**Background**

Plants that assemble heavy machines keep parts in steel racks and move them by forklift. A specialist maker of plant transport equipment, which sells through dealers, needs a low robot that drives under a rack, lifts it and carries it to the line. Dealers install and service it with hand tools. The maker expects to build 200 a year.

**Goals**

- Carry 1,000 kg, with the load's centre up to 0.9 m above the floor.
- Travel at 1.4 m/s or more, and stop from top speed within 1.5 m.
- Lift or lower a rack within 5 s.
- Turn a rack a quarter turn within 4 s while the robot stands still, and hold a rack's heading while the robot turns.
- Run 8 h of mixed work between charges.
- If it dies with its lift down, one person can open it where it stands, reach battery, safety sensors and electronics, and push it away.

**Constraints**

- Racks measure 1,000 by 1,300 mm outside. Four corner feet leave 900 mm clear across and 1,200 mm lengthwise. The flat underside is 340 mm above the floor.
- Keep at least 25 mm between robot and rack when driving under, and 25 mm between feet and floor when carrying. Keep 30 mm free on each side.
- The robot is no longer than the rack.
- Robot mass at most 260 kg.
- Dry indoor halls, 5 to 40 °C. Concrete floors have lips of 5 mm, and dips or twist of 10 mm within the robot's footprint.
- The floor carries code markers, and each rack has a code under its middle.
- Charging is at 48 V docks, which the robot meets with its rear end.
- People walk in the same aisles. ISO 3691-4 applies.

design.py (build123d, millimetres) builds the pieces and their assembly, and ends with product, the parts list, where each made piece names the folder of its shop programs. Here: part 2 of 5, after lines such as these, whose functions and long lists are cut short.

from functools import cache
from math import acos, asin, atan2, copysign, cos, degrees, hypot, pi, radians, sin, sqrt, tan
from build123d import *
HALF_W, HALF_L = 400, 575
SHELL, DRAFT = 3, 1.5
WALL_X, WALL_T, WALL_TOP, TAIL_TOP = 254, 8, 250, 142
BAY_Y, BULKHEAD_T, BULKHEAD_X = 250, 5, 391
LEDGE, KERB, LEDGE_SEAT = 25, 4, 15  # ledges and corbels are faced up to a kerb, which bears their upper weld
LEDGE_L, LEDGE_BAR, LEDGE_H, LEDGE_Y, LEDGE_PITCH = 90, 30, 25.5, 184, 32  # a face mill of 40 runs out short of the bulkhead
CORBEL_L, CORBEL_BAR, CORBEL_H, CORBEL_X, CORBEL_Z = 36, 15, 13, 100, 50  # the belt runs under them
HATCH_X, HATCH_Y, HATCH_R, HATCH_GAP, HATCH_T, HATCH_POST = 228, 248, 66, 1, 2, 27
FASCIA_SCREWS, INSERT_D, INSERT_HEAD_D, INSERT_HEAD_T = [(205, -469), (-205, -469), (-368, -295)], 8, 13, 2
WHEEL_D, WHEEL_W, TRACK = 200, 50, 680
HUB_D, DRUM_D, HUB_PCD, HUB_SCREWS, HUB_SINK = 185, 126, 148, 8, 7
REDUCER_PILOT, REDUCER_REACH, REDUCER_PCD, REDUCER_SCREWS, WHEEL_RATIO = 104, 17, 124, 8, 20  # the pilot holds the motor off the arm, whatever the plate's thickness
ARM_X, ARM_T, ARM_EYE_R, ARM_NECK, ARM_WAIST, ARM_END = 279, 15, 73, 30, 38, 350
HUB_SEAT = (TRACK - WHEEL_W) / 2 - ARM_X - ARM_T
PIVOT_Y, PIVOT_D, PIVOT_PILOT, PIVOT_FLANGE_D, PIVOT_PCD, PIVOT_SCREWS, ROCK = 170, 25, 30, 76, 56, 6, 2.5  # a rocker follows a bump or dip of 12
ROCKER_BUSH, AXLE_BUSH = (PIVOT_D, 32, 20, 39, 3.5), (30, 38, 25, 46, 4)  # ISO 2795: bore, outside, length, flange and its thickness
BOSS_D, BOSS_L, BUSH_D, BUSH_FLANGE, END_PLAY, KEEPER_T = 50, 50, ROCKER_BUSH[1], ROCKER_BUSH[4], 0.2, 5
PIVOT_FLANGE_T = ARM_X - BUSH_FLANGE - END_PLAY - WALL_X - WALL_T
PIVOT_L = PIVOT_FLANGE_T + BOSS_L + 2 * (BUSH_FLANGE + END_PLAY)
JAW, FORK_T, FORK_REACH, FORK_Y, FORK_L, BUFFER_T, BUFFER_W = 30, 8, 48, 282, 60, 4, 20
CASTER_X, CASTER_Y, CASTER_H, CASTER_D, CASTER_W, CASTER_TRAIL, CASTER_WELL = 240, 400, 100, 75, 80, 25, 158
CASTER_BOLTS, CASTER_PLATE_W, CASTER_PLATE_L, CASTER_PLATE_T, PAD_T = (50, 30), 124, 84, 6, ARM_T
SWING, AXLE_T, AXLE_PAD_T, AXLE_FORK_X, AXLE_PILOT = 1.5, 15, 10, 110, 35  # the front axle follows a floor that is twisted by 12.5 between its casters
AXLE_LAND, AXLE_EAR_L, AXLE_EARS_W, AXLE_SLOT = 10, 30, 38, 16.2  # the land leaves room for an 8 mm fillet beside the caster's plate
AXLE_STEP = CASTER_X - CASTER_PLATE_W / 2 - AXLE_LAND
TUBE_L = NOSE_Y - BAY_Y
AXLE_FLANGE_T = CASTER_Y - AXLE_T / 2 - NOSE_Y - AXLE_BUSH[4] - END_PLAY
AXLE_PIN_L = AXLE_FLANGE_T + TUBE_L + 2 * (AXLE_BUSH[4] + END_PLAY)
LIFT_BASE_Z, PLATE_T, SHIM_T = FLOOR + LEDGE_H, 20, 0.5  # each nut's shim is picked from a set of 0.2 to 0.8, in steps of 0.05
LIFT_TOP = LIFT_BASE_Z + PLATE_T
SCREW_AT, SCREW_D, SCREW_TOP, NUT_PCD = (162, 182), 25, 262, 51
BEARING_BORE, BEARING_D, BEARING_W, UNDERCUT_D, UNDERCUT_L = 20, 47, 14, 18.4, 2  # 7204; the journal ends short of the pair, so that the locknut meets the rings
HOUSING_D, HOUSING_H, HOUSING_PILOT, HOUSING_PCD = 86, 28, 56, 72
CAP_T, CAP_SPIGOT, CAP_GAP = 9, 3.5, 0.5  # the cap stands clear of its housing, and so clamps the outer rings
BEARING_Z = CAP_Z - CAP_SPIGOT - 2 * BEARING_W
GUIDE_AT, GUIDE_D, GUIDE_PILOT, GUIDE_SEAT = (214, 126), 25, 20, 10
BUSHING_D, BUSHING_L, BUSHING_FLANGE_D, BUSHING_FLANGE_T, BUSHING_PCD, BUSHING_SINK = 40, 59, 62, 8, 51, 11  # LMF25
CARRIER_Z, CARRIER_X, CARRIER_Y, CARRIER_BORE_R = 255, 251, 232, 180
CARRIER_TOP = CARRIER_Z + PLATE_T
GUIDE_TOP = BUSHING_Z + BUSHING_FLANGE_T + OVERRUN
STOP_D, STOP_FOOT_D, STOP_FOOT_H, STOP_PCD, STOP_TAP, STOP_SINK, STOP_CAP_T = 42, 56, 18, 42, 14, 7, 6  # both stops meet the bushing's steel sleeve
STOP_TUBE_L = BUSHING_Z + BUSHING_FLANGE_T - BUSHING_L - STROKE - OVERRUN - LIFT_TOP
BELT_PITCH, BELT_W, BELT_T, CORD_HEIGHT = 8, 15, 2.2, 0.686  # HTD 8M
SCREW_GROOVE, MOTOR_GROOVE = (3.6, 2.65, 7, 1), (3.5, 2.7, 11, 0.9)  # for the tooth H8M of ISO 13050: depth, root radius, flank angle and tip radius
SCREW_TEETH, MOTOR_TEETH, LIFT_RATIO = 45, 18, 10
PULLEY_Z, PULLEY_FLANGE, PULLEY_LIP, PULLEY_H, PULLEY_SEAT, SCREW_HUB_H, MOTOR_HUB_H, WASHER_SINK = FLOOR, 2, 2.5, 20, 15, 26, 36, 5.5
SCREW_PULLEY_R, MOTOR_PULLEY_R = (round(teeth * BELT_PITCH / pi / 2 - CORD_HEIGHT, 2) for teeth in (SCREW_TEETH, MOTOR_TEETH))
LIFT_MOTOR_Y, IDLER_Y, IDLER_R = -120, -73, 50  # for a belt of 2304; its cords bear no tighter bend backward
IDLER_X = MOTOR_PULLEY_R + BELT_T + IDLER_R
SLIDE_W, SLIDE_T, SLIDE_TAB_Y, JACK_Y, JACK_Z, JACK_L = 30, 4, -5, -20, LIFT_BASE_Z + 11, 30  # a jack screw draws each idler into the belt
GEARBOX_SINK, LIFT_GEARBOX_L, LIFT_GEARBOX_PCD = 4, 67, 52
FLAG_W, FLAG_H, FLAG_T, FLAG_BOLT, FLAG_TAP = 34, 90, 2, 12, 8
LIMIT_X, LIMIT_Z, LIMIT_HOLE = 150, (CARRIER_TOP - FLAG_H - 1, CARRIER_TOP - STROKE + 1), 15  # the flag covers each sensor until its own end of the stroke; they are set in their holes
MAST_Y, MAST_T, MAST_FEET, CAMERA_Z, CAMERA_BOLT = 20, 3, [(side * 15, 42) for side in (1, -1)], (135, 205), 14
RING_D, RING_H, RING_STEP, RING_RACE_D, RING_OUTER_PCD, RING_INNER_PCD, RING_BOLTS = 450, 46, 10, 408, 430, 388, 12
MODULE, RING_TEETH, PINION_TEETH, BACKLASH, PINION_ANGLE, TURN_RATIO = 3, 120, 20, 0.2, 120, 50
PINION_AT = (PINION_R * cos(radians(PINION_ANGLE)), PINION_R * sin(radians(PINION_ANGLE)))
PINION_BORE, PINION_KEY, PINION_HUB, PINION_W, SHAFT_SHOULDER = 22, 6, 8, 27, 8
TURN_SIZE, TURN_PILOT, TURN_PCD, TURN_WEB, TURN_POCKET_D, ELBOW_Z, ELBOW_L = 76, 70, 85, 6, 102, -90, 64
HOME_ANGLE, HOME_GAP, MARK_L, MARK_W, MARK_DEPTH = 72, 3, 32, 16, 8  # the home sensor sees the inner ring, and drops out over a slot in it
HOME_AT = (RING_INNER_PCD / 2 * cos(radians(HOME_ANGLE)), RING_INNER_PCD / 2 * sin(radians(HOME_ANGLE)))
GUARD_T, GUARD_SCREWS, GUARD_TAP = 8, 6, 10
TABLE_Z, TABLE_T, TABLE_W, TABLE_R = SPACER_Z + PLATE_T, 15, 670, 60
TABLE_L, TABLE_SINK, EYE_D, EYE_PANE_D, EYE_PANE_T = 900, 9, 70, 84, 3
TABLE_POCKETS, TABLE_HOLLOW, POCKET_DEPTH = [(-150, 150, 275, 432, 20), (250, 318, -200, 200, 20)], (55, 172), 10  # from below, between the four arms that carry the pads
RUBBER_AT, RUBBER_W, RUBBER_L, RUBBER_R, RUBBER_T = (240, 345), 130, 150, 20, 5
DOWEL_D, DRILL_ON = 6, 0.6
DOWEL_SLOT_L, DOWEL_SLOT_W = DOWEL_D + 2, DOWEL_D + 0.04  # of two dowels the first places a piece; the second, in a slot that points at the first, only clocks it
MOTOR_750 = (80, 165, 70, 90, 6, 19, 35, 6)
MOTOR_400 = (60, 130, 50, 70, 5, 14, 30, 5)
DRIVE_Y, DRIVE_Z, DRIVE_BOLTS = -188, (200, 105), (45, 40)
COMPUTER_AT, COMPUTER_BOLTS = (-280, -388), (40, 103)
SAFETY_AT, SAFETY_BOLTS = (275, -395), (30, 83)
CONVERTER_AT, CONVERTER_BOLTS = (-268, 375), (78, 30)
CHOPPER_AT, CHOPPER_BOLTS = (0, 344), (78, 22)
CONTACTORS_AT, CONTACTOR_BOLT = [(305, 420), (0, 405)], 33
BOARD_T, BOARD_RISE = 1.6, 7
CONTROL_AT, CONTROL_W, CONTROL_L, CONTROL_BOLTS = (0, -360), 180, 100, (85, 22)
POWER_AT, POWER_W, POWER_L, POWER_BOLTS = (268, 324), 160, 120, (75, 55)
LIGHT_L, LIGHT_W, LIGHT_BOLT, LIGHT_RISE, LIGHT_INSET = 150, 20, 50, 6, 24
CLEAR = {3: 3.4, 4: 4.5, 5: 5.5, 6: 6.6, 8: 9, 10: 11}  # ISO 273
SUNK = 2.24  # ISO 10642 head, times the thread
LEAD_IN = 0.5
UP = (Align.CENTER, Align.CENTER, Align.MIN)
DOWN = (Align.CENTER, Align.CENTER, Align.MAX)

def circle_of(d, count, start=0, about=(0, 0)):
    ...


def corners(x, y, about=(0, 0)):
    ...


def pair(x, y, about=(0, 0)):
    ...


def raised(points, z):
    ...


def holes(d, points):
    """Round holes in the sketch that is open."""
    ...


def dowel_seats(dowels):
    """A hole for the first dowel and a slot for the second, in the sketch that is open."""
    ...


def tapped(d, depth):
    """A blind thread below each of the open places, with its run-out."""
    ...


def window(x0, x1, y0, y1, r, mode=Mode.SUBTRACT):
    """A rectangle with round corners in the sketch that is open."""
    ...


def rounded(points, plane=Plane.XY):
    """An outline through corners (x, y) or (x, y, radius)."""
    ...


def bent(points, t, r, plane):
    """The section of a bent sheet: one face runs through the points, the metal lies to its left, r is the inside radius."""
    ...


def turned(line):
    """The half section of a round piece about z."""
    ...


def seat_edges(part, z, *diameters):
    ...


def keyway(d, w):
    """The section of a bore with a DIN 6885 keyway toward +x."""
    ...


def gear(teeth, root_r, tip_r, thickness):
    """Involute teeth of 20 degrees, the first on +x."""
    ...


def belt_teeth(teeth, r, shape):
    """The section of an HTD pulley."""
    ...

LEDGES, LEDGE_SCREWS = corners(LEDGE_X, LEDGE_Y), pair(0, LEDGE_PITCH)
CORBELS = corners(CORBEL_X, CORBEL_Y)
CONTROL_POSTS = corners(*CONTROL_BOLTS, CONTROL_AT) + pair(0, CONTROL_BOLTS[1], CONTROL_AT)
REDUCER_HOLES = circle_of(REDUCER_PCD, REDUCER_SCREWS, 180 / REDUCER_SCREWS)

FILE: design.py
def taper(fork, swing):
    """The edge of a lever that lies flat on its buffer, that far from the pivot; the inner end comes first."""
    return [(x, (JAW - BUFFER_T) / cos(radians(swing)) - x * tan(radians(swing))) for x in (fork - FORK_L / 2 - 10, fork + FORK_L / 2 + 3)]


@cache
def make_rocker_arm():
    """Links a drive wheel with a caster, and gives the wheel 60 % of the pivot's load. x is the robot's y, from the wheel's axis."""
    edge = [(0, ARM_NECK), (PIVOT_Y + 10, ARM_WAIST, 60), *[(PIVOT_Y + x, h, 15) for x, h in taper(FORK_Y - PIVOT_Y, ROCK)]]
    with BuildPart() as arm:
        with BuildSketch() as outline:
            Circle(ARM_EYE_R)
            add(rounded([(x, -h, *r) for x, h, *r in edge] + [(ARM_END, -12, 3), (ARM_END, 24, 3), (ARM_END - 22, 24, 10)] + edge[::-1]))
            fillet([outline.vertices().sort_by_distance((ARM_EYE_R, side * ARM_NECK, 0))[0] for side in (1, -1)], 20)
            holes(REDUCER_PILOT, [(0, 0)])
            holes(CLEAR[8], REDUCER_HOLES)
            holes(BOSS_D, [(PIVOT_Y, 0)])
        extrude(amount=ARM_T)
    return arm.part


BOSS_LINE, TUBE_LINE = ([(bore, 0, LEAD_IN), (BOSS_D - 0.1, 0, LEAD_IN), (BOSS_D - 0.1, length, LEAD_IN), (bore, length, LEAD_IN)]
                        for bore, length in ((BUSH_D, BOSS_L), (AXLE_BUSH[1], TUBE_L)))


@cache
def make_rocker_boss():
    with BuildPart() as boss:
        revolve(turned(BOSS_LINE), Axis.Z)
    return boss.part


@cache
def make_caster_pad():
    """Slotted over the arm's tail and laid against its outer face; the slot takes plate up to 16 thick. The caster's axis is its origin."""
    near, far, root = ARM_X - CASTER_X - 1.1, ARM_X + ARM_T - CASTER_X + 0.1, ARM_END - CASTER_Y + 0.1
    with BuildPart() as pad:
        with BuildSketch():
            add(rounded([(-64, 44, 12), (-64, -44, 12), (10, -82, 12), (near, -82), (near, root), (far, root), (far, -82), (72, -82, 6), (72, -20, 20), (64, 44, 12)]))
            holes(10, corners(*CASTER_BOLTS))
        extrude(amount=PAD_T)
    return pad.part


PIVOT_FIT, PIVOT_TAP, PIVOT_SINK = PIVOT_D - 0.04, 20, PIVOT_FLANGE_T - 4
PIVOT_LINE = [(0, 1 - WALL_T), (PIVOT_PILOT - 0.02, 1 - WALL_T, 1), (PIVOT_PILOT - 0.02, 0), (PIVOT_FLANGE_D, 0, LEAD_IN), (PIVOT_FLANGE_D, PIVOT_FLANGE_T, LEAD_IN),
              (PIVOT_FIT, PIVOT_FLANGE_T), (PIVOT_FIT, PIVOT_L, 1), (0, PIVOT_L)]


@cache
def make_pivot_pin():
    with BuildPart() as pin:
        revolve(turned(PIVOT_LINE), Axis.Z)
        with Locations(*raised(circle_of(PIVOT_PCD, PIVOT_SCREWS), PIVOT_FLANGE_T)):
            CounterBoreHole(CLEAR[8] / 2, 7.5, PIVOT_SINK)
        with Locations((0, 0, PIVOT_L)):
            tapped(10, PIVOT_TAP)
    return pin.part


AXLE_SCREWS = circle_of(PIVOT_PCD, PIVOT_SCREWS)


@cache
def make_front_axle():
    """Shares the load between the two front casters. Its ends lie on their pads; y is the height above its pin."""
    crest, tip = CASTER_X - CASTER_PLATE_W / 2, CASTER_X + CASTER_PLATE_W / 2 - 8
    edge = [(30, ARM_WAIST, 30), *[(x, h, 15) for x, h in taper(AXLE_FORK_X, SWING)]]
    end = [(AXLE_STEP, -14, 5), (AXLE_STEP, AXLE_PAD_T), (tip, AXLE_PAD_T), (tip, AXLE_PAD_T + 8, 3), (crest, 28, 30)]
    half = [(x, -h, r) for x, h, r in edge] + end + edge[::-1]
    with BuildPart() as axle:
        with BuildSketch():
            add(rounded(half + [(-x, *rest) for x, *rest in half[::-1]]))
            holes(AXLE_PILOT, [(0, 0)])
            holes(CLEAR[8], AXLE_SCREWS)
        extrude(amount=AXLE_T)
    return axle.part


@cache
def make_axle_pad():
    """Its ears are slotted over the front axle and welded above and below; the slot takes plate up to 16 thick. The caster's axis is its origin, and x points outward."""
    end, flank, root = CASTER_PLATE_W / 2, CASTER_PLATE_L / 2, AXLE_STEP - CASTER_X + 0.1
    half = [(end, flank, 12), (-end, flank, 12), (-end - AXLE_EAR_L, AXLE_EARS_W / 2, 5), (-end - AXLE_EAR_L, AXLE_SLOT / 2), (root, AXLE_SLOT / 2)]
    with BuildPart() as pad:
        with BuildSketch():
            add(rounded(half + [(x, -y, *r) for x, y, *r in half[::-1]]))
            holes(10, corners(*CASTER_BOLTS))
        extrude(amount=AXLE_PAD_T)
    return pad.part


@cache
def make_axle_tube():
    with BuildPart() as tube:
        revolve(turned(TUBE_LINE), Axis.Z)
    return tube.part


AXLE_FIT = AXLE_BUSH[0] - 0.04
AXLE_PIN_LINE = [(0, 1 - AXLE_T), (AXLE_PILOT - 0.02, 1 - AXLE_T, 1), (AXLE_PILOT - 0.02, 0), (PIVOT_FLANGE_D, 0, LEAD_IN), (PIVOT_FLANGE_D, AXLE_FLANGE_T, LEAD_IN),
                 (AXLE_FIT, AXLE_FLANGE_T), (AXLE_FIT, AXLE_PIN_L, 1), (0, AXLE_PIN_L)]


@cache
def make_axle_pin():
    with BuildPart() as pin:
        revolve(turned(AXLE_PIN_LINE), Axis.Z)
        with Locations(*AXLE_SCREWS):
            Hole(8 / 2)
        with Locations((0, 0, AXLE_PIN_L)):
            tapped(10, PIVOT_TAP)
    return pin.part


@cache
def make_keeper():
    with BuildPart() as keeper:
        with BuildSketch():
            Circle(20)
            holes(CLEAR[10], [(0, 0)])
        extrude(amount=KEEPER_T)
    return keeper.part


@cache
def make_buffer():
    with BuildPart() as pad:
        with BuildSketch():
            RectangleRounded(BUFFER_W, FORK_L - 2, 2)
        extrude(amount=BUFFER_T)
    return pad.part


HUB_LINE = [(DRUM_D, 0, 1), (HUB_D, 0), (HUB_D, WHEEL_W), (DRUM_D, WHEEL_W, 1)]


@cache
def make_wheel_hub():
    with BuildPart() as hub:
        revolve(turned(HUB_LINE), Axis.Z)
        with Locations(*raised(circle_of(HUB_PCD, HUB_SCREWS), WHEEL_W)):
            CounterBoreHole(CLEAR[6] / 2, 5.5, HUB_SINK)
    return hub.part


@cache
def make_tread():  # polyurethane of 93 Shore A
    with BuildPart() as tread:
        Cylinder(WHEEL_D / 2, WHEEL_W, align=UP)
        fillet(tread.edges().filter_by(GeomType.CIRCLE), 4)
        Hole(HUB_D / 2)
    return tread.part


# ======== Lift

SCREWS, GUIDES, IDLERS = corners(*SCREW_AT), corners(*GUIDE_AT), pair(IDLER_X, 0, (0, IDLER_Y))
LIFT_MOTOR_AT = (0, LIFT_MOTOR_Y)
LIFT_BASE_SCREWS = [at for ledge in LEDGES for at in pair(0, LEDGE_PITCH, ledge)]
LIFT_BASE_DOWELS = [LEDGES[0], LEDGES[3]]
HOUSING_SCREWS = [at for screw in SCREWS for at in circle_of(HOUSING_PCD, 4, 45, screw)]
STOP_SCREWS = [at for guide in GUIDES for at in circle_of(STOP_PCD, 4, 45, guide)]
LIFT_GEARBOX_SCREWS = circle_of(LIFT_GEARBOX_PCD, 4, 45, LIFT_MOTOR_AT)
HATCH_SCREWS = corners(180, 110) + pair(0, 212)
REBATE_DEPTH = CORBEL_Z + CORBEL_H - LIFT_BASE_Z
REBATES = [(x - CORBEL_L / 2 - 4, x + CORBEL_L / 2 + 4, copysign(BAY_Y - LEDGE - 4, y), copysign(BAY_Y + 6, y), 8) for x, y in CORBELS]
GEARBOX_STEPS = [(MOTOR_400[0] + 1, GEARBOX_SINK), (40, GEARBOX_SINK + 4), (28, PLATE_T)]


@cache
def make_lift_base():
    """Carries the whole lift drive, each screw between a ledge and a corbel. Its waist leaves room for the wheel motors; the idlers' jack screws bear in its two notches."""
    quarter = [(95, 96, 15), (WALL_X - KERB - 1, 96, 8), (WALL_X - KERB - 1, BAY_Y - KERB - 1, 8)]
    half = [(x, -y, r) for x, y, r in quarter[::-1]] + [(95, JACK_Y, 6), (55, JACK_Y, 6), (55, 50, 6), (95, 50, 6)] + quarter
    with BuildPart() as base:
        with BuildSketch():
            add(rounded(half + [(-x, y, r) for x, y, r in half[::-1]]))
            window(-24, 24, -HALF_L, 24 - BAY_Y, 6)  # passes the front axle's keeper
            holes(46, [(0, 0)])
            holes(HOUSING_PILOT, SCREWS)
            holes(6, HOUSING_SCREWS)
            holes(CLEAR[8], LIFT_BASE_SCREWS + CORBELS)
            dowel_seats(LIFT_BASE_DOWELS)
            holes(5, MAST_FEET + HATCH_SCREWS)
            with Locations(*IDLERS):
                RectangleRounded(15, 34, 1, mode=Mode.SUBTRACT)  # for T-slot nuts DIN 508 of 14, which slide 6 each way
        extrude(amount=PLATE_T)
        with BuildSketch():
            for rebate in REBATES:
                window(*rebate, Mode.ADD)
        extrude(amount=REBATE_DEPTH, mode=Mode.SUBTRACT)
        with Locations((*LIFT_MOTOR_AT, PLATE_T)):
            for d, depth in GEARBOX_STEPS:
                Hole(d / 2, depth)
        with Locations(*raised(GUIDES, PLATE_T)):
            Hole(GUIDE_PILOT / 2, GUIDE_SEAT)
        for d, points in ((8, GUIDES), (5, LIFT_GEARBOX_SCREWS)):
            with Locations(*[Pos(x, y) * Rot(180, 0, 0) for x, y in points]):
                CounterSinkHole(CLEAR[d] / 2, SUNK * d / 2, counter_sink_angle=90)
        with Locations(*[Pos(x, y) * Rot(180, 0, 0) for x, y in STOP_SCREWS]):
            CounterBoreHole(CLEAR[6] / 2, 5.5, STOP_SINK)
        chamfer(seat_edges(base.part, PLATE_T, HOUSING_PILOT, GUIDE_PILOT), LEAD_IN)
    return base.part


@cache
def make_idler_slide():
    """Is clamped between an idler and the lift base; its tab carries the jack screw. The idler's axis is its origin, z is the robot's."""
    tab = SLIDE_TAB_Y - IDLER_Y
    with BuildPart() as slide:
        extrude(bent([(tab, JACK_Z + 12), (tab, LIFT_BASE_Z), (-SLIDE_W / 2, LIFT_BASE_Z)], SLIDE_T, SLIDE_T, Plane.YZ), SLIDE_W / 2, both=True)
        Hole(CLEAR[10] / 2)
        with BuildSketch(Plane.XZ.offset(-tab)):
            with Locations((0, JACK_Z)):
                Circle(6 / 2)
        extrude(amount=-SLIDE_T, mode=Mode.SUBTRACT)
    return slide.part


@cache
def make_hatch():
    """Guards the belt from below, and carries the floor camera's pane."""
    with BuildPart() as hatch:
        with BuildSketch():
            RectangleRounded(2 * (HATCH_X - HATCH_GAP), 2 * (HATCH_Y - HATCH_GAP), HATCH_R - HATCH_GAP)
            holes(EYE_D, [(0, 0)])
            holes(CLEAR[5], HATCH_SCREWS)
        extrude(amount=HATCH_T)
    return hatch.part


SEAT_Z = BEARING_Z - LIFT_TOP
HOUSING_LINE = [(41, -8), (HOUSING_PILOT - 0.03, -8, 1), (HOUSING_PILOT - 0.03, 0), (HOUSING_D, 0, LEAD_IN), (HOUSING_D, HOUSING_H, LEAD_IN),
                (BEARING_D, HOUSING_H, 1), (BEARING_D, SEAT_Z), (41, SEAT_Z)]
BEARING_CAP_LINE = [(28, -CAP_SPIGOT + 2), (41, -CAP_SPIGOT + 2), (41, -CAP_SPIGOT), (BEARING_D - 0.06, -CAP_SPIGOT, LEAD_IN), (BEARING_D - 0.06, 0),
                    (HOUSING_D, 0, LEAD_IN), (HOUSING_D, CAP_T, 1), (28, CAP_T, LEAD_IN)]


@cache
def make_bearing_housing():
    with BuildPart() as housing:
        revolve(turned(HOUSING_LINE), Axis.Z)
        with Locations(*circle_of(HOUSING_PCD, 4, 45)):
            Hole(CLEAR[6] / 2)
    return housing.part


@cache
def make_bearing_cap():
    with BuildPart() as cap:
        revolve(turned(BEARING_CAP_LINE), Axis.Z)
        with Locations(*circle_of(HOUSING_PCD, 4, 45)):
            Hole(CLEAR[6] / 2)
    return cap.part


GUIDE_L, GUIDE_TAP = GUIDE_TOP - LIFT_TOP, 18
GUIDE_LINE = [(0, 0.5 - GUIDE_SEAT), (GUIDE_PILOT - 0.02, 0.5 - GUIDE_SEAT, 1), (GUIDE_PILOT - 0.02, 0), (GUIDE_D, 0), (GUIDE_D, GUIDE_L, 1), (0, GUIDE_L)]


@cache
def make_guide_post():
    with BuildPart() as post:
        revolve(turned(GUIDE_LINE), Axis.Z)
        with Locations(Pos(0, 0, GUIDE_L), Pos(0, 0, 0.5 - GUIDE_SEAT) * Rot(180, 0, 0)):
            tapped(8, GUIDE_TAP)
    return post.part


STOP_TUBE_LINE = [(GUIDE_D + 0.02, 0, LEAD_IN), (STOP_FOOT_D, 0, LEAD_IN), (STOP_FOOT_D, STOP_FOOT_H), (STOP_D, STOP_TUBE_L - 6), (STOP_D, STOP_TUBE_L, LEAD_IN),
                  (GUIDE_D + 0.02, STOP_TUBE_L)]


@cache
def make_stop_tube():
    """The lift's lower stop, and the socket that holds a guide post up to there."""
    with BuildPart() as tube:
        revolve(turned(STOP_TUBE_LINE), Axis.Z)
        with Locations(*[Pos(x, y) * Rot(180, 0, 0) for x, y in circle_of(STOP_PCD, 4, 45)]):
            tapped(6, STOP_TAP)
    return tube.part


def sunk_washer(d, outside, t):
    return [(CLEAR[d], 0), (outside, 0, LEAD_IN), (outside, t, LEAD_IN), (SUNK * d, t), (CLEAR[d], t - (SUNK * d - CLEAR[d]) / 2)]


WASHER_T, WASHER_D, WASHER_RECESS = 4.5, 28, 30
STOP_CAP_LINE, END_WASHER_LINE = sunk_washer(8, STOP_D, STOP_CAP_T), sunk_washer(6, WASHER_D, WASHER_T)


@cache
def make_stop_cap():
    with BuildPart() as cap:
        revolve(turned(STOP_CAP_LINE), Axis.Z)
    return cap.part


@cache
def make_end_washer():
    with BuildPart() as washer:
        revolve(turned(END_WASHER_LINE), Axis.Z)
    return washer.part


def pulley_rim(r, hub_d, hub_h):
    return [(2 * (r + PULLEY_LIP), 0), (2 * (r + PULLEY_LIP), PULLEY_FLANGE), (2 * r, PULLEY_FLANGE), (2 * r, PULLEY_H), (hub_d, PULLEY_H), (hub_d, hub_h, LEAD_IN)]


SCREW_PULLEY_LINE = [(WASHER_RECESS, 0), *pulley_rim(SCREW_PULLEY_R, 30, SCREW_HUB_H), (PULLEY_SEAT, SCREW_HUB_H, LEAD_IN), (PULLEY_SEAT, WASHER_SINK), (WASHER_RECESS, WASHER_SINK)]
MOTOR_PULLEY_LINE = [(WASHER_RECESS, 0), (2 * MOTOR_PULLEY_R, 0), *pulley_rim(MOTOR_PULLEY_R, 25, MOTOR_HUB_H)[3:], (MOTOR_400[5], MOTOR_HUB_H, LEAD_IN),
                     (MOTOR_400[5], WASHER_SINK), (WASHER_RECESS, WASHER_SINK)]
KEY_W = 5


def pulley(line, r, teeth, shape, bore, flange):
    """A toothed pulley; its grooves end on the flange below, if it has one."""
    with BuildPart() as wheel:
        revolve(turned(line), Axis.Z)
        with BuildSketch(Plane.XY.offset(flange)):
            Circle(r + 1)
            add(belt_teeth(teeth, r, shape), mode=Mode.SUBTRACT)
        extrude(amount=PULLEY_H, mode=Mode.SUBTRACT)
        extrude(keyway(bore, KEY_W), MOTOR_HUB_H, mode=Mode.SUBTRACT)
    return wheel.part


@cache
def make_screw_pulley():
    return pulley(SCREW_PULLEY_LINE, SCREW_PULLEY_R, SCREW_TEETH, SCREW_GROOVE, PULLEY_SEAT, PULLEY_FLANGE)


@cache
def make_motor_pulley():
    return pulley(MOTOR_PULLEY_LINE, MOTOR_PULLEY_R, MOTOR_TEETH, MOTOR_GROOVE, MOTOR_400[5], 0)


@cache
def make_camera_mast():
    with BuildPart() as mast:
        extrude(bent([(MAST_Y, CAMERA_Z[1] + 25 - LIFT_TOP), (MAST_Y, 0), (MAST_Y + 34, 0)], MAST_T, 4, Plane.YZ), 25, both=True)
        with Locations(*raised(MAST_FEET, MAST_T)):
            Hole(CLEAR[5] / 2)
        with BuildSketch(Plane.XZ):
            with Locations(*[at for z in CAMERA_Z for at in pair(CAMERA_BOLT, 0, (0, z - LIFT_TOP))]):
                Circle(CLEAR[3] / 2)
        extrude(amount=-2 * MAST_Y, mode=Mode.SUBTRACT)
    return mast.part

NUT_SCREWS = [at for screw in SCREWS for at in circle_of(NUT_PCD, 4, 45, screw)]
BUSHING_SCREWS = [at for guide in GUIDES for at in circle_of(BUSHING_PCD, 4, 0, guide)]
RING_OUTER, RING_INNER = (circle_of(d, RING_BOLTS, 180 / RING_BOLTS) for d in (RING_OUTER_PCD, RING_INNER_PCD))
RING_DOWELS, TABLE_DOWELS = circle_of(RING_OUTER_PCD, 2), circle_of(RING_INNER_PCD, 2)
TURN_GEARBOX_SCREWS = circle_of(TURN_PCD, 4, 45, PINION_AT)
FLAG_SCREWS = pair(FLAG_BOLT, 0, (LIMIT_X, CARRIER_Z + PLATE_T / 2))
NUT_SINK, BUSHING_RECESS, FRAME_SEAT = 7, BUSHING_FLANGE_D + 1, 10


@cache
def make_lift_frame():
    """Rides on the four ball nuts and carries the slewing ring with its drive."""
    quarter = [(CARRIER_X, CARRIER_Y - 85, 30), (CARRIER_X - 70, CARRIER_Y, 30)]
    half = [(x, -y, r) for x, y, r in quarter[::-1]] + quarter
    with BuildSketch() as opening:
        Circle(CARRIER_BORE_R)
        holes(TURN_POCKET_D + 24, [PINION_AT])
        fillet(opening.vertices().sort_by_distance((*PINION_AT, 0))[:2], 12)
    with BuildPart() as frame:
        with BuildSketch():
            add(rounded(half + [(-x, -y, r) for x, y, r in half]))
            add(opening.sketch, mode=Mode.SUBTRACT)
            holes(SCREW_D + 3, SCREWS)
            holes(BUSHING_D, GUIDES)
            holes(5, BUSHING_SCREWS)
            holes(8, RING_OUTER)
            holes(12, [HOME_AT])
            holes(TURN_PILOT, [PINION_AT])
            holes(CLEAR[6], TURN_GEARBOX_SCREWS)
        extrude(amount=PLATE_T)
        with Locations((*RING_DOWELS[0], PLATE_T)):
            Hole(DOWEL_D / 2, FRAME_SEAT)
            Hole(DOWEL_D / 2 - 0.1, FRAME_SEAT + DRILL_ON)
        with BuildSketch(Plane.XY.offset(PLATE_T)):
            with Locations(RING_DOWELS[1]):
                SlotOverall(DOWEL_SLOT_L, DOWEL_SLOT_W)
        extrude(amount=-FRAME_SEAT, mode=Mode.SUBTRACT)
        with Locations(*raised(NUT_SCREWS, PLATE_T)):
            CounterBoreHole(CLEAR[6] / 2, 5.5, NUT_SINK)
        with Locations(*raised(GUIDES, PLATE_T)):
            Hole(BUSHING_RECESS / 2, BUSHING_SINK)
        with Locations(PINION_AT):
            Hole(TURN_POCKET_D / 2, PLATE_T - TURN_WEB)
        with Locations(*[Pos(x, -CARRIER_Y, z - CARRIER_Z) * Rot(90, 0, 0) for x, z in FLAG_SCREWS]):
            tapped(4, FLAG_TAP)
        chamfer(seat_edges(frame.part, PLATE_T - BUSHING_SINK, BUSHING_D), LEAD_IN)
    return frame.part


@cache
def make_nut_shim():
    """Levels a ball nut with the other three, between the belt's steps of 0.22."""
    with BuildPart() as shim:
        with BuildSketch():
            RectangleRounded(48, 48, 6)
            holes(SCREW_D + 3, [(0, 0)])
            holes(CLEAR[6], circle_of(NUT_PCD, 4, 45))
        extrude(amount=SHIM_T)
    return shim.part


@cache
def make_limit_flag():
    """Hangs from the lift frame in front of both limit sensors. x and y are the robot's x and z."""
    with BuildPart() as flag:
        with BuildSketch():
            window(LIMIT_X - FLAG_W / 2, LIMIT_X + FLAG_W / 2, CARRIER_TOP - FLAG_H, CARRIER_TOP, 2, Mode.ADD)
            holes(CLEAR[4], FLAG_SCREWS)
        extrude(amount=FLAG_T)
    return flag.part


# ======== Turntable

PINION_TIP_D, PINION_H = MODULE * (PINION_TEETH + 2), PINION_HUB + PINION_W
PINION_LINE = [(PINION_BORE, 0, LEAD_IN), (38, 0, LEAD_IN), (38, PINION_HUB), (PINION_TIP_D, PINION_HUB, 1), (PINION_TIP_D, PINION_H, 1), (PINION_BORE, PINION_H)]


@cache
def make_pinion():
    with BuildPart() as pinion:
        revolve(turned(PINION_LINE), Axis.Z)
        extrude(gear(PINION_TEETH, MODULE * (PINION_TEETH / 2 - 1.25), PINION_TIP_D / 2 + 0.2, MODULE * pi / 2 - BACKLASH), PINION_H, dir=(0, 0, 1), mode=Mode.INTERSECT)
        extrude(keyway(PINION_BORE, PINION_KEY), PINION_H, mode=Mode.SUBTRACT)
    return pinion.part


GUARD_HOLES = circle_of(RING_OUTER_PCD, GUARD_SCREWS)


@cache
def make_guard_ring():
    """Fills the step between outer ring and spacer but for 2 mm, so that no groove passes the deck's edge."""
    with BuildPart() as ring:
        Cylinder(RING_D / 2, GUARD_T, align=UP)
        Hole(RING_RACE_D / 2 + 1)
        with Locations(*[Pos(x, y) * Rot(180, 0, 0) for x, y in GUARD_HOLES]):
            CounterSinkHole(CLEAR[4] / 2, SUNK * 4 / 2, counter_sink_angle=90)
    return ring.part


@cache
def make_table_spacer():
    """As wide as the slewing ring, so that no gap in the deck opens and closes on a finger."""
    with BuildPart() as spacer:
        with BuildSketch():
            Circle(RING_D / 2)
            holes(RING_INNER_PCD - 28, [(0, 0)])
            holes(CLEAR[8], RING_INNER)
            dowel_seats(TABLE_DOWELS)
        extrude(amount=PLATE_T)
        with Locations(*[Pos(x, y) * Rot(180, 0, 0) for x, y in GUARD_HOLES]):
            tapped(4, GUARD_TAP)
    return spacer.part


@cache
def make_load_plate():
    with BuildPart() as plate:
        with BuildSketch():
            RectangleRounded(TABLE_W, TABLE_L, TABLE_R)
            dowel_seats(TABLE_DOWELS)
        extrude(amount=TABLE_T)
        with BuildSketch():
            Circle(TABLE_HOLLOW[1])
            holes(2 * TABLE_HOLLOW[0], [(0, 0)])
            for *sides, r in TABLE_POCKETS:
                for end in (1, -1):
                    window(*[end * side for side in sides], r, Mode.ADD)
        extrude(amount=POCKET_DEPTH, mode=Mode.SUBTRACT)
        with Locations(*raised(RING_INNER, TABLE_T)):
            CounterBoreHole(CLEAR[8] / 2, 7.5, TABLE_SINK)
        with Locations((0, 0, TABLE_T)):
            CounterBoreHole(EYE_D / 2, EYE_PANE_D / 2, EYE_PANE_T + 1)  # the rack camera looks through here
    return plate.part


@cache
def make_eye_pane():
    with BuildPart() as pane:
        Cylinder(EYE_PANE_D / 2 - 0.5, EYE_PANE_T, align=UP)
    return pane.part


@cache
def make_load_pad():
    with BuildPart() as pad:
        with BuildSketch():
            RectangleRounded(RUBBER_W, RUBBER_L, RUBBER_R)
        extrude(amount=RUBBER_T)
    return pad.part


# ======== Circuit boards

def board(w, l, points):
    with BuildPart() as bare:
        with BuildSketch():
            Rectangle(w, l)
            holes(3.2, points)
        extrude(amount=BOARD_T)
    return bare.part


@cache
def make_control_board():
    return board(CONTROL_W, CONTROL_L, [(x - CONTROL_AT[0], y - CONTROL_AT[1]) for x, y in CONTROL_POSTS])


@cache
def make_power_board():
    return board(POWER_W, POWER_L, corners(*POWER_BOLTS))


@cache
def make_light_board():
    return board(LIGHT_L, LIGHT_W, pair(LIGHT_BOLT, 0))


# ======== Standard parts

def hexagon(across, z=0):
    with BuildSketch(Plane.XY.offset(z)) as shape:
        RegularPolygon(across / 2, 6, major_radius=False)
    return shape.sketch


@cache
def make_cap_screw(d, length):  # ISO 4762
    head, key = {3: (5.5, 2.5), 4: (7, 3), 5: (8.5, 4), 6: (10, 5), 8: (13, 6), 10: (16, 8)}[d]
    with BuildPart() as screw:
        revolve(turned([(0, -length), (d, -length, min(0.12 * d, 0.6)), (d, 0), (head, 0), (head, d, 0.08 * d), (0, d)]), Axis.Z)
        extrude(hexagon(key, d), -0.55 * d, mode=Mode.SUBTRACT)
    return screw.part


@cache
def make_sunk_screw(d, length):  # ISO 10642
    with BuildPart() as screw:
        revolve(turned([(0, -length), (d, -length, 0.1 * d), (d, -(SUNK - 1) * d / 2), (SUNK * d, 0), (0, 0)]), Axis.Z)
        extrude(hexagon({4: 2.5, 5: 3, 6: 4, 8: 5}[d]), -0.44 * d, mode=Mode.SUBTRACT)
    return screw.part


@cache
def make_button_screw(d, length):  # ISO 7380
    with BuildPart() as screw:
        revolve(turned([(0, -length), (d, -length, 0.12 * d), (d, 0), (1.9 * d, 0), (1.9 * d, 0.08 * d), (1.6 * d, 0.3 * d), (0.8 * d, 0.55 * d), (0, 0.55 * d)]), Axis.Z)
        extrude(hexagon({3: 2, 4: 2.5, 5: 3, 10: 6}[d], 0.55 * d), -0.33 * d, mode=Mode.SUBTRACT)
    return screw.part


@cache
def make_hex_screw(d, length, across, head):  # ISO 4017
    with BuildPart() as screw:
        extrude(hexagon(across), head)
        revolve(turned([(0, -length), (d, -length, 0.1 * d), (d, 0), (0, 0)]), Axis.Z)
    return screw.part


SHOULDER_THREAD = 7


@cache
def make_shoulder_screw(shoulder):  # DIN 923 M5
    top = shoulder + 2.7
    with BuildPart() as screw:
        revolve(turned([(0, -SHOULDER_THREAD), (5, -SHOULDER_THREAD, LEAD_IN), (5, 0), (7, 0), (7, shoulder), (11, shoulder), (11, top, LEAD_IN), (0, top)]), Axis.Z)
        with Locations((0, 0, top)):
            Box(12, 1.2, 2.6, mode=Mode.SUBTRACT)
    return screw.part


T_NUT_H = 8


@cache
def make_t_nut():  # DIN 508 M10 x 14; its foot stands on z = 0, its nose points down
    with BuildPart() as nut:
        Box(22, 22, T_NUT_H, align=UP)
        Box(13.7, 22, T_NUT_H, align=DOWN)
        Hole(10 / 2)
    return nut.part


@cache
def make_nut(d, across, h, collar=0):
    with BuildPart() as nut:
        extrude(hexagon(across), h)
        if collar:
            Cylinder(0.47 * across, h + collar, align=UP)
        Hole(d / 2)
    return nut.part


@cache
def make_ring(bore, d, h):
    """A washer, a clinch standoff or a bearing's ring."""
    with BuildPart() as ring:
        Cylinder(d / 2, h, align=UP)
        Hole(bore / 2)
    return ring.part


@cache
def make_dowel(length):  # ISO 2338
    with BuildPart() as pin:
        revolve(turned([(0, 0), (DOWEL_D, 0, 0.6), (DOWEL_D, length, 0.6), (0, length)]), Axis.Z)
    return pin.part


STUD_L = 14


@cache
def make_stud():
    with BuildPart() as stud:
        revolve(turned([(0, 0), (4, 0), (4, STUD_L, 0.4), (0, STUD_L)]), Axis.Z)
    return stud.part


@cache
def make_hex_post(length, stud, across=8):
    with BuildPart() as post:
        extrude(hexagon(across), length)
        Cylinder(5 / 2, stud, align=DOWN)
        with Locations((0, 0, length)):
            Hole(5 / 2, 12)
    return post.part


@cache
def make_insert():
    """Limits the squeeze on a fascia: its end bears on the shelf, at z = 0. Its knurl is left off"""
    body, bottom = INSERT_D + 0.05, -SHELL - INSERT_HEAD_T
    with BuildPart() as insert:
        revolve(turned([(5, 0), (body, 0, 0.3), (body, -SHELL), (INSERT_HEAD_D, -SHELL), (INSERT_HEAD_D, bottom), (5, bottom)]), Axis.Z)
    return insert.part


@cache
def make_grommet(hole, sheet):
    with BuildPart() as grommet:
        revolve(turned([(hole - 10, -3, 1), (hole + 4, -3, 1), (hole + 4, 0), (hole, 0), (hole, sheet), (hole + 4, sheet), (hole + 4, sheet + 3, 1), (hole - 10, sheet + 3, 1)]), Axis.Z)
    return grommet.part


@cache
def make_edge_trim(w, l, r, sheet):
    with BuildPart() as trim:
        for grow, z, h, mode in ((3, -2, 2, Mode.ADD), (0, 0, sheet, Mode.ADD), (3, sheet, 2, Mode.ADD), (-2, -2, sheet + 4, Mode.SUBTRACT)):
            with BuildSketch(Plane.XY.offset(z)):
                RectangleRounded(w + 2 * grow, l + 2 * grow, r + grow)
            extrude(amount=h, mode=mode)
    return trim.part


@cache
def make_bush(bore, d, length, flange_d, flange_t):
    with BuildPart() as bush:
        revolve(turned([(bore, flange_t - length, LEAD_IN), (d + 0.04, flange_t - length, LEAD_IN), (d + 0.04, 0), (flange_d, 0), (flange_d, flange_t), (bore, flange_t, LEAD_IN)]), Axis.Z)
    return bush.part


# ======== Bought drive units
# Their planets, balls, ball tracks and windings are left off

def key_on(d, w, z0, z1):
    """A DIN 6885 key on the +x side of the shaft that is open."""
    with Locations((d / 2 - 0.5, 0, (z0 + z1) / 2)):
        Box(w, w - 0.02, z1 - z0)


MOTOR_FLANGE_T, PLUG, ELBOW_PLUG_D, ELBOW_PLUG_L = 8, 16, 24, 30


def motor_plugs(motor):
    """Where the power plug and the encoder plug stand. The 750 W motor's power plug is an elbow toward its flange."""
    if motor == MOTOR_750:
        return (0, motor[0] / 2 + ELBOW_PLUG_D / 2 + 3, 55 - motor[1]), (0, motor[0] / 2 + 8, 18 - motor[1])
    return (12, motor[0] / 2 + 8, 55 - motor[1]), (-12, motor[0] / 2 + 8, 18 - motor[1])


def rotor_line(motor, play):
    """Encoder disc, brake disc, magnets and shaft."""
    size, length, *_, shaft, _, _ = motor
    steps = [(0.35 * size, 8 - length, 12 - length), (0.65 * size, 32 - length, 38 - length), (0.5 * size, 55 - length, -20)]
    line = [(0, steps[0][1] - play)]
    for d, z0, z1 in steps:
        line += [(shaft + 2 * play, z0 - play), (d + 2 * play, z0 - play), (d + 2 * play, z1 + play), (shaft + 2 * play, z1 + play)]
    return line[:1] + line[2:]


@cache
def make_motor_case(motor):
    size, length, spigot, pcd, bolt, shaft, *_ = motor
    with BuildPart() as case:
        with BuildSketch():
            RectangleRounded(size, size, 6)
            holes(CLEAR[bolt], circle_of(pcd, 4, 45))
        extrude(amount=-MOTOR_FLANGE_T)
        with BuildSketch():
            RectangleRounded(size, size, 6)
            with Locations(*circle_of(pcd + 10, 4, 45)):
                RectangleRounded(19.5, 19.5, 6, mode=Mode.SUBTRACT)
        extrude(amount=25 - length)
        with BuildSketch(Plane.XY.offset(25 - length)):
            RegularPolygon(size / 2, 8, major_radius=False, rotation=22.5)
            with Locations(*circle_of(pcd + 10, 4, 45)):
                RectangleRounded(19.5, 19.5, 6, mode=Mode.SUBTRACT)
        extrude(amount=-25)
        Cylinder(spigot / 2 - 0.02, 3, align=UP)
        for k, (x, y, z) in enumerate(motor_plugs(motor)):
            with Locations((x, y, z)):
                if motor == MOTOR_750 and k == 0:
                    Box(ELBOW_PLUG_D + 2, 2 * (y - size / 2), ELBOW_PLUG_D + 2)
                    Cylinder(ELBOW_PLUG_D / 2, ELBOW_PLUG_L, align=UP)
                else:
                    with Locations((0, -2, 0)):
                        Box(PLUG, PLUG + 4, PLUG)
        revolve(turned(rotor_line(motor, 0.04) + [(shaft + 0.08, 3), (0, 3)]), Axis.Z, mode=Mode.SUBTRACT)
    return case.part


@cache
def make_motor_rotor(motor):
    *_, shaft, reach, key = motor
    with BuildPart() as rotor:
        revolve(turned(rotor_line(motor, 0) + [(shaft, reach, LEAD_IN), (0, reach)]), Axis.Z)
        key_on(shaft, key, 8, reach - 2)
    return rotor.part


def input_line(motor, reach, play):
    """A gearbox's input hub and sun shaft; z = 0 is the motor's face."""
    hub, end = motor[5] + 14 + 2 * play, motor[6] + 4 + play
    return [(0, 4.5 - play), (hub, 4.5 - play), (hub, end), (12 + 2 * play, end), (12 + 2 * play, reach + play), (0, reach + play)]


@cache
def make_gear_input(motor, reach):
    with BuildPart() as hub:
        revolve(turned(input_line(motor, reach, 0)), Axis.Z)
        extrude(keyway(motor[5] + 0.02, motor[7]), motor[6] + 1, mode=Mode.SUBTRACT)
    return hub.part


MOTOR_TAP = 14


@cache
def motor_seat(motor, reach):
    """What is hollow in a gearbox's input side: recess, tapped holes and room for the hub."""
    with BuildPart() as hollow:
        Cylinder(motor[2] / 2, 3.5, align=UP)
        Cylinder(motor[5] / 2 + 4, 5, align=UP)
        revolve(turned(input_line(motor, reach, 0.04)), Axis.Z)
        with Locations(*circle_of(motor[3], 4, 45)):
            Cylinder(motor[4] / 2, MOTOR_TAP, align=UP)
    return hollow.part


WHEEL_SUN, REDUCER_FLANGE_T = 68, 11
SPINDLE_END = WHEEL_SUN - REDUCER_REACH - 0.5


def spindle_line(play):
    return [(90 + 2 * play, REDUCER_FLANGE_T), (90 + 2 * play, 24 - play), (100 + 2 * play, 24 - play), (100 + 2 * play, 40 + play),
            (90 + 2 * play, 40 + play), (90 + 2 * play, SPINDLE_END + 20 * play), (0, SPINDLE_END + 20 * play)]


@cache
def make_reducer_spindle():
    """The wheel reducer's fixed part; z = 0 is the arm's outer face."""
    with BuildPart() as spindle:
        revolve(turned([(0, -REDUCER_REACH), (REDUCER_PILOT - 0.04, -REDUCER_REACH, 1), (REDUCER_PILOT - 0.04, 0), (140, 0), (140, REDUCER_FLANGE_T, 1), *spindle_line(0)]), Axis.Z)
        with Locations(*REDUCER_HOLES):
            Hole(8 / 2)
        add(Pos(0, 0, -REDUCER_REACH) * motor_seat(MOTOR_750, WHEEL_SUN), mode=Mode.SUBTRACT)
    return spindle.part


DRUM_Z, DRUM_END = REDUCER_FLANGE_T + 1, HUB_SEAT + WHEEL_W - 2


@cache
def make_reducer_drum():
    with BuildPart() as drum:
        revolve(turned([(0, DRUM_Z), (162, DRUM_Z, 1), (162, HUB_SEAT), (DRUM_D - 0.04, HUB_SEAT), (DRUM_D - 0.04, DRUM_END - 2, 1),
                        (112, DRUM_END - 2), (112, DRUM_END, 1), (0, DRUM_END)]), Axis.Z)
        revolve(turned([(0, REDUCER_FLANGE_T), *spindle_line(0.04)]), Axis.Z, mode=Mode.SUBTRACT)
        with Locations(*circle_of(HUB_PCD, HUB_SCREWS)):
            Hole(6 / 2)
    return drum.part


SHAFT_TAP = 16


def output_line(shaft, start, play):
    """A gearbox's planet carrier and the shaft in its bearings, up to the face."""
    return [(0, start - play), (12 + 2 * play, start - play), (12 + 2 * play, -22 - play), (42 + 2 * play, -22 - play), (42 + 2 * play, -13 + play), (shaft + 4 + 2 * play, -13 + play)]


@cache
def make_gear_output(shaft, key, start, shoulder, length):
    with BuildPart() as output:
        revolve(turned([*output_line(shaft, start, 0), (shaft + 4, shoulder), (shaft - 0.02, shoulder), (shaft - 0.02, length, LEAD_IN), (0, length)]), Axis.Z)
        key_on(shaft, key, shoulder + 3, length - 2)
        with Locations((0, 0, length)):
            Hole(6 / 2, SHAFT_TAP)
    return output.part


LIFT_SUN, LIFT_OUTPUT_START = 41, -25.5
LIFT_SHOULDER = LIFT_TOP - GEARBOX_SINK - PULLEY_Z - MOTOR_HUB_H
LIFT_SHAFT_L = LIFT_SHOULDER + MOTOR_HUB_H - WASHER_SINK - 0.5
TURN_SUN, TURN_SHAFT_L = ELBOW_L - 6.5, SHAFT_SHOULDER + PINION_H - 1
ELBOW = Plane((ELBOW_L, 0, ELBOW_Z), x_dir=(0, 0, 1), z_dir=(-1, 0, 0)).location


@cache
def make_lift_gearbox():
    size = MOTOR_400[0]
    with BuildPart() as case:
        Cylinder(size / 2 - 0.2, LIFT_GEARBOX_L, align=DOWN)
        Cylinder(GEARBOX_STEPS[1][0] / 2 - 0.02, 3, align=UP)
        with BuildSketch(Plane.XY.offset(-LIFT_GEARBOX_L)):
            RectangleRounded(size, size, 6)
        extrude(amount=25)
        add(Pos(0, 0, -LIFT_GEARBOX_L) * motor_seat(MOTOR_400, LIFT_SUN), mode=Mode.SUBTRACT)
        revolve(turned([*output_line(MOTOR_400[5], LIFT_OUTPUT_START - 1, 0.04), (MOTOR_400[5] + 4.08, 3), (0, 3)]), Axis.Z, mode=Mode.SUBTRACT)
        with Locations(*circle_of(LIFT_GEARBOX_PCD, 4, 45)):
            Hole(5 / 2, 10)
    return case.part


@cache
def make_turn_gearbox():
    size = MOTOR_400[0]
    with BuildPart() as case:
        with BuildSketch():
            RectangleRounded(TURN_SIZE, TURN_SIZE, 10)
            holes(6, circle_of(TURN_PCD, 4, 45))
        extrude(amount=-10)
        Cylinder(TURN_SIZE / 2 - 0.5, -ELBOW_Z, align=DOWN)
        Cylinder(TURN_PILOT / 2 - 0.02, 5, align=UP)
        with Locations((0, 0, ELBOW_Z)):
            Box(TURN_SIZE, TURN_SIZE, TURN_SIZE)
        with BuildSketch(Plane(ELBOW)):
            RectangleRounded(size, size, 6)
        extrude(amount=ELBOW_L)
        add(ELBOW * motor_seat(MOTOR_400, TURN_SUN + 1), mode=Mode.SUBTRACT)
        revolve(turned([*output_line(PINION_BORE, ELBOW_Z - 10, 0.04), (PINION_BORE + 4.08, 5), (0, 5)]), Axis.Z, mode=Mode.SUBTRACT)
    return case.part


SCREW_END, SEAT_TOP, KEY_L = PULLEY_Z + WASHER_SINK + 0.5, PULLEY_Z + SCREW_HUB_H, 14
KEY_Z = (SCREW_END + SEAT_TOP) / 2


@cache
def make_key():  # DIN 6885 A
    with BuildPart() as key:
        with BuildSketch(Plane.YZ.offset(PULLEY_SEAT / 2 - 3)):
            SlotOverall(KEY_L, KEY_W, rotation=90)
        extrude(amount=KEY_W)
    return key.part


@cache
def make_ball_screw():
    """Rolled 25 x 10 with a machined fixed end; z is the robot's."""
    collar = BEARING_Z + 2 * BEARING_W
    with BuildPart() as screw:
        revolve(turned([(0, SCREW_END), (PULLEY_SEAT - 0.02, SCREW_END, LEAD_IN), (PULLEY_SEAT - 0.02, SEAT_TOP), (BEARING_BORE, SEAT_TOP, 1),
                        (BEARING_BORE, BEARING_Z), (UNDERCUT_D, BEARING_Z), (UNDERCUT_D, BEARING_Z + UNDERCUT_L), (BEARING_BORE, BEARING_Z + UNDERCUT_L, LEAD_IN),
                        (BEARING_BORE, collar), (27, collar), (27, collar + 12), (SCREW_D, collar + 12), (SCREW_D, SCREW_TOP, 2), (0, SCREW_TOP)]), Axis.Z)
        add(Pos(0, 0, KEY_Z) * make_key(), mode=Mode.SUBTRACT)
        with Locations((0, 0, SCREW_END)):
            Hole(6 / 2, SHAFT_TAP)
    return screw.part


NUT_FLANGE_T, NUT_HOLES, LOCKNUT_H = 12, circle_of(NUT_PCD, 4, 45) + circle_of(NUT_PCD, 2, 90), 9


@cache
def make_ball_nut():  # 2510 with wipers, flange to DIN 69051 with its holes tapped
    with BuildPart() as nut:
        revolve(turned([(SCREW_D + 0.06, -62), (40, -62, 1), (40, -NUT_FLANGE_T), (62, -NUT_FLANGE_T), (62, 0), (SCREW_D + 0.06, 0)]), Axis.Z)
        Box(48, 62, 2 * 62, mode=Mode.INTERSECT)
        with Locations(*NUT_HOLES):
            Hole(6 / 2)
    return nut.part


@cache
def make_locknut():  # slotted, with a nylon ring
    with BuildPart() as nut:
        revolve(turned([(BEARING_BORE, -LOCKNUT_H), (32, -LOCKNUT_H), (32, -2), (28, 0), (BEARING_BORE, 0)]), Axis.Z)
        with PolarLocations(16, 4):
            Box(4, 4, 2 * LOCKNUT_H, mode=Mode.SUBTRACT)
    return nut.part


def race_line(play):
    """The inner ring's outline with its row of balls."""
    return [(30 + 2 * play, 0), (30 + 2 * play, 4 - play), (38 + 2 * play, 4 - play), (38 + 2 * play, BEARING_W - 4 + play), (30 + 2 * play, BEARING_W - 4 + play), (30 + 2 * play, BEARING_W)]


@cache
def make_inner_race():
    with BuildPart() as ring:
        revolve(turned([(BEARING_BORE, 0, 0.6), *race_line(0), (BEARING_BORE, BEARING_W, 0.6)]), Axis.Z)
    return ring.part


@cache
def make_outer_race():
    with BuildPart() as ring:
        revolve(turned([(BEARING_D, 0, 0.6), *race_line(0.03), (BEARING_D, BEARING_W, 0.6)]), Axis.Z)
    return ring.part


BUSHING_SCREW_SEAT, SEAL_D = 2.9, 33


@cache
def make_bushing():
    end = BUSHING_FLANGE_T - BUSHING_L
    with BuildPart() as bushing:
        revolve(turned([(GUIDE_D + 0.04, end + 1, 1), (SEAL_D, end + 1), (SEAL_D, end), (BUSHING_D - 0.02, end, LEAD_IN), (BUSHING_D - 0.02, 0), (BUSHING_FLANGE_D, 0),
                        (BUSHING_FLANGE_D, BUSHING_FLANGE_T), (SEAL_D, BUSHING_FLANGE_T), (SEAL_D, BUSHING_FLANGE_T - 1), (GUIDE_D + 0.04, BUSHING_FLANGE_T - 1)]), Axis.Z)
        with Locations(*raised(circle_of(BUSHING_PCD, 4), BUSHING_FLANGE_T)):
            CounterBoreHole(CLEAR[5] / 2, 4.5, BUSHING_FLANGE_T - BUSHING_SCREW_SEAT, BUSHING_FLANGE_T)
    return bushing.part


IDLER_SHOULDER, IDLER_SINK = LIFT_BASE_Z - SLIDE_T - PULLEY_Z, 11


def idler_line(play):
    return [(25 + 2 * play, 0), (25 + 2 * play, 4 - play), (38 + 2 * play, 4 - play), (38 + 2 * play, 16 + play), (25 + 2 * play, 16 + play), (25 + 2 * play, IDLER_SHOULDER)]


@cache
def make_idler_stud():
    """Hollow, for a screw from below."""
    with BuildPart() as stud:
        revolve(turned([(17, 0), *idler_line(0), (CLEAR[10], IDLER_SHOULDER), (CLEAR[10], IDLER_SINK), (17, IDLER_SINK)]), Axis.Z)
    return stud.part


@cache
def make_idler_roller():
    """Its two flanges keep the belt on the pulleys."""
    rim = [(0, 0), *pulley_rim(IDLER_R, 0, 0)[:3]]
    with BuildPart() as roller:
        revolve(turned(rim + [(d, PULLEY_H - z) for d, z in rim[::-1]]), Axis.Z)
        revolve(turned([(0, 0), *idler_line(0.04), (0, IDLER_SHOULDER)]), Axis.Z, mode=Mode.SUBTRACT)
    return roller.part


def belt_face(out):
    """What the belt encloses, out from its toothed side. An idler's radius counts as negative."""
    screw, idler = SCREW_PULLEY_R + out, out - IDLER_R - BELT_T
    wheels = [(SCREWS[0], screw), (SCREWS[2], screw), (SCREWS[3], screw), (SCREWS[1], screw), (IDLERS[1], idler), (LIFT_MOTOR_AT, MOTOR_PULLEY_R + out), (IDLERS[0], idler)]
    spans = []
    for (a, ra), (b, rb) in zip(wheels, wheels[1:] + wheels[:1]):
        heading = atan2(b[1] - a[1], b[0] - a[0]) - asin((rb - ra) / hypot(b[0] - a[0], b[1] - a[1]))
        right = Vector(sin(heading), -cos(heading))
        spans.append((Vector(a) + right * ra, Vector(b) + right * rb))
    with BuildSketch() as face:
        with BuildLine():
            for (start, end), (following, _) in zip(spans, spans[1:] + spans[:1]):
                Line(start, end)
                TangentArc(end, following, tangent=end - start)
        make_face()
    return face.sketch


@cache
def make_belt():  # its teeth are left off
    with BuildPart() as belt:
        extrude(belt_face(BELT_T), BELT_W, dir=(0, 0, 1))
        extrude(belt_face(0), BELT_W, dir=(0, 0, 1), mode=Mode.SUBTRACT)
    return belt.part


def slewing_line(play):
    """The parting of the two rings, with the row of balls."""
    d, middle = RING_RACE_D + 2 * play, (RING_H + RING_STEP) / 2
    return [(d, 0), (d, middle - 6 - play), (d + 10, middle - play), (d + 10, middle + play + 1), (d, middle + 7 + play), (d, RING_H + RING_STEP)]


RING_SINK, RING_TAP, RING_DOWEL_SEAT, RING_DOWEL_L = 9, 20, 12, 20


@cache
def make_outer_ring():
    with BuildPart() as ring:
        revolve(turned([*slewing_line(0.04)[:-1], (RING_RACE_D + 0.08, RING_H), (RING_D, RING_H, 1), (RING_D, 0, 1)]), Axis.Z)
        with Locations(*raised(RING_OUTER, RING_H)):
            CounterBoreHole(CLEAR[8] / 2, 7, RING_SINK)
        with Locations(*RING_DOWELS):
            Hole(DOWEL_D / 2, RING_DOWEL_SEAT)
    return ring.part


@cache
def make_inner_ring():
    top, pitch_r = RING_H + RING_STEP, MODULE * RING_TEETH / 2
    with BuildPart() as ring:
        revolve(turned([(0, RING_STEP), (RING_RACE_D, RING_STEP), *slewing_line(0)[1:], (0, top)]), Axis.Z)
        extrude(gear(RING_TEETH, pitch_r - 0.9 * MODULE, pitch_r + 1.25 * MODULE, MODULE * pi / 2 + BACKLASH), top, dir=(0, 0, 1), mode=Mode.SUBTRACT)
        with Locations(*raised(RING_INNER, top)):
            Hole(8 / 2, RING_TAP)
        with Locations(*raised(TABLE_DOWELS, top)):
            Hole(DOWEL_D / 2, RING_DOWEL_SEAT)
        with BuildSketch(Plane.XY.offset(RING_STEP)):
            with Locations(HOME_AT):
                SlotOverall(MARK_L, MARK_W, rotation=HOME_ANGLE + 90)  # the home sensor's mark
        extrude(amount=MARK_DEPTH, mode=Mode.SUBTRACT)
    return ring.part


def swivel_line(play):
    top = CASTER_H - CASTER_PLATE_T
    return [(0, top - 12 - play), (52 + 2 * play, top - 12 - play), (52 + 2 * play, top - 6 + play), (40 + 2 * play, top - 6 + play), (40 + 2 * play, top)]


@cache
def make_caster_plate():
    with BuildPart() as plate:
        with BuildSketch(Plane.XY.offset(CASTER_H)):
            RectangleRounded(CASTER_PLATE_W, CASTER_PLATE_L, 12)
            holes(CLEAR[10], corners(*CASTER_BOLTS))
        extrude(amount=-CASTER_PLATE_T)
        revolve(turned([*swivel_line(0), (0, CASTER_H - CASTER_PLATE_T)]), Axis.Z)
    return plate.part


@cache
def make_caster_fork():
    top, axle = CASTER_H - CASTER_PLATE_T - 1, (CASTER_TRAIL, CASTER_D / 2)
    with BuildPart() as fork:
        with Locations((0, 0, top)):
            Cylinder(35, top - CASTER_D - 3, align=DOWN)
        with BuildSketch(Plane.YZ):
            add(rounded([(-30, CASTER_D + 4), (axle[0] - 14, axle[1] - 16, 10), (axle[0] + 18, axle[1] - 16, 12), (30, CASTER_D + 4)]))
            holes(15.08, [axle])
        extrude(amount=7, both=True)
        revolve(turned([*swivel_line(0.04), (0, CASTER_H - CASTER_PLATE_T)]), Axis.Z, mode=Mode.SUBTRACT)
    return fork.part


@cache
def make_caster_wheels():
    face = CASTER_W / 2
    side = [(15, 7.1), (30, 7.1), (30, 8), (CASTER_D, 8, 2.5), (CASTER_D, face, 2.5), (55, face), (52, face - 3), (24, face - 3), (24, face), (0, face)]
    with BuildPart() as wheels:
        revolve(turned([(d, -z, *edge) for d, z, *edge in side[::-1]] + side), Axis.Z)
    return wheels.part


# ======== Bought electrics

SOCKET_H, EAR_T = 8, 3


def sockets(points, z, d=12):
    """Keyed sockets with their plugs, standing on the part that is open."""
    with BuildSketch(Plane.XY.offset(z)) as plugs:
        with Locations(*points):
            Circle(d / 2)
            Rectangle(3, d / 2 + 1.5, align=(Align.CENTER, Align.MIN))
    extrude(plugs.sketch, SOCKET_H)


def boxed(w, l, h, bolts, plugs, fins=0):
    """A device on a foot plate for M4, with its sockets on top."""
    with BuildPart() as device:
        with BuildSketch():
            RectangleRounded(max(w, 2 * max(x for x, _ in bolts) + 12), max(l, 2 * max(y for _, y in bolts) + 10), 3)
            holes(CLEAR[4], bolts)
        extrude(amount=EAR_T)
        with BuildSketch():
            RectangleRounded(w, l, 3)
        extrude(amount=h)
        if fins:
            with Locations(*[Rot(0, 0, 90 * (l > w)) * Pos(0, 6 * (k - (fins - 1) / 2), h) for k in range(fins)]):
                Box(max(w, l), 3, 12, mode=Mode.SUBTRACT)
        if plugs:
            sockets(plugs, h)
    return device.part


COMPUTER_H, COMPUTER_PLUGS = 55, [(x, y) for x in (40, -40) for y in range(72, -73, -36)]
SAFETY_W, SAFETY_H, SAFETY_PLUGS = 90, 45, [(x, y) for x in (-30, 0, 30) for y in range(60, -61, -24)]
BRAKE_PLUGS = [Plane((-SAFETY_W / 2, y, 30), z_dir=(-1, 0, 0)) for y in (18, -18)]  # the brake outputs, and the brake button
CONVERTER_H, CONVERTER_PLUGS = 40, [(x, -32) for x in (50, -50, -20)]
CHOPPER_H, CHOPPER_PLUGS = 40, [(55, 24)]
DRIVE_W, DRIVE_H, DRIVE_PLUGS, DRIVE_OUTLETS = 110, 34, [(x, 22) for x in (-35, 0, 35)], pair(0, 15)
CONTACTOR_H, CONTACTOR_PLUGS = 50, [(-15, 0), (15, 0), (0, 15), (0, -15)]  # its two poles, its coil and its mirror contact
FUSE_H, FUSE_PLUGS = 24, [(0, 15), (0, 0), (0, -15)]
ISOLATOR_W, ISOLATOR_L, ISOLATOR_H = 54, 50, 115
# From the battery, to the main fuse and from the charge fuse
ISOLATOR_PLUGS = [Plane((-ISOLATOR_W / 2, 10, 104), z_dir=(-1, 0, 0)), Plane((-17, -ISOLATOR_L / 2, 104), z_dir=(0, -1, 0)), Plane((-ISOLATOR_W / 2, -10, 74), z_dir=(-1, 0, 0))]


@cache
def make_computer():
    return boxed(120, 190, COMPUTER_H, corners(*COMPUTER_BOLTS), COMPUTER_PLUGS, fins=10)


@cache
def make_safety_controller():
    with BuildPart() as controller:
        add(boxed(SAFETY_W, 150, SAFETY_H, corners(*SAFETY_BOLTS), SAFETY_PLUGS))
        with Locations(*BRAKE_PLUGS):
            Cylinder(6, SOCKET_H, align=UP)
    return controller.part


@cache
def make_converter():
    return boxed(140, 90, CONVERTER_H, corners(*CONVERTER_BOLTS), CONVERTER_PLUGS, fins=7)


@cache
def make_brake_chopper():
    return boxed(140, 70, CHOPPER_H, corners(*CHOPPER_BOLTS), CHOPPER_PLUGS, fins=5)


@cache
def make_servo_drive():
    with BuildPart() as drive:
        add(boxed(DRIVE_W, 68, DRIVE_H, corners(*DRIVE_BOLTS), DRIVE_PLUGS, fins=4))
        with Locations(*[(DRIVE_W / 2, y, DRIVE_H / 2) for _, y in DRIVE_OUTLETS]):
            Box(2 * SOCKET_H, 22, 14)
    return drive.part


@cache
def make_contactor():
    with BuildPart() as contactor:
        with BuildSketch():
            SlotOverall(2 * CONTACTOR_BOLT + 14, 18)
            holes(CLEAR[4], pair(CONTACTOR_BOLT, 0))
        extrude(amount=EAR_T)
        Cylinder(25, CONTACTOR_H, align=UP)
        sockets(CONTACTOR_PLUGS, CONTACTOR_H)
    return contactor.part
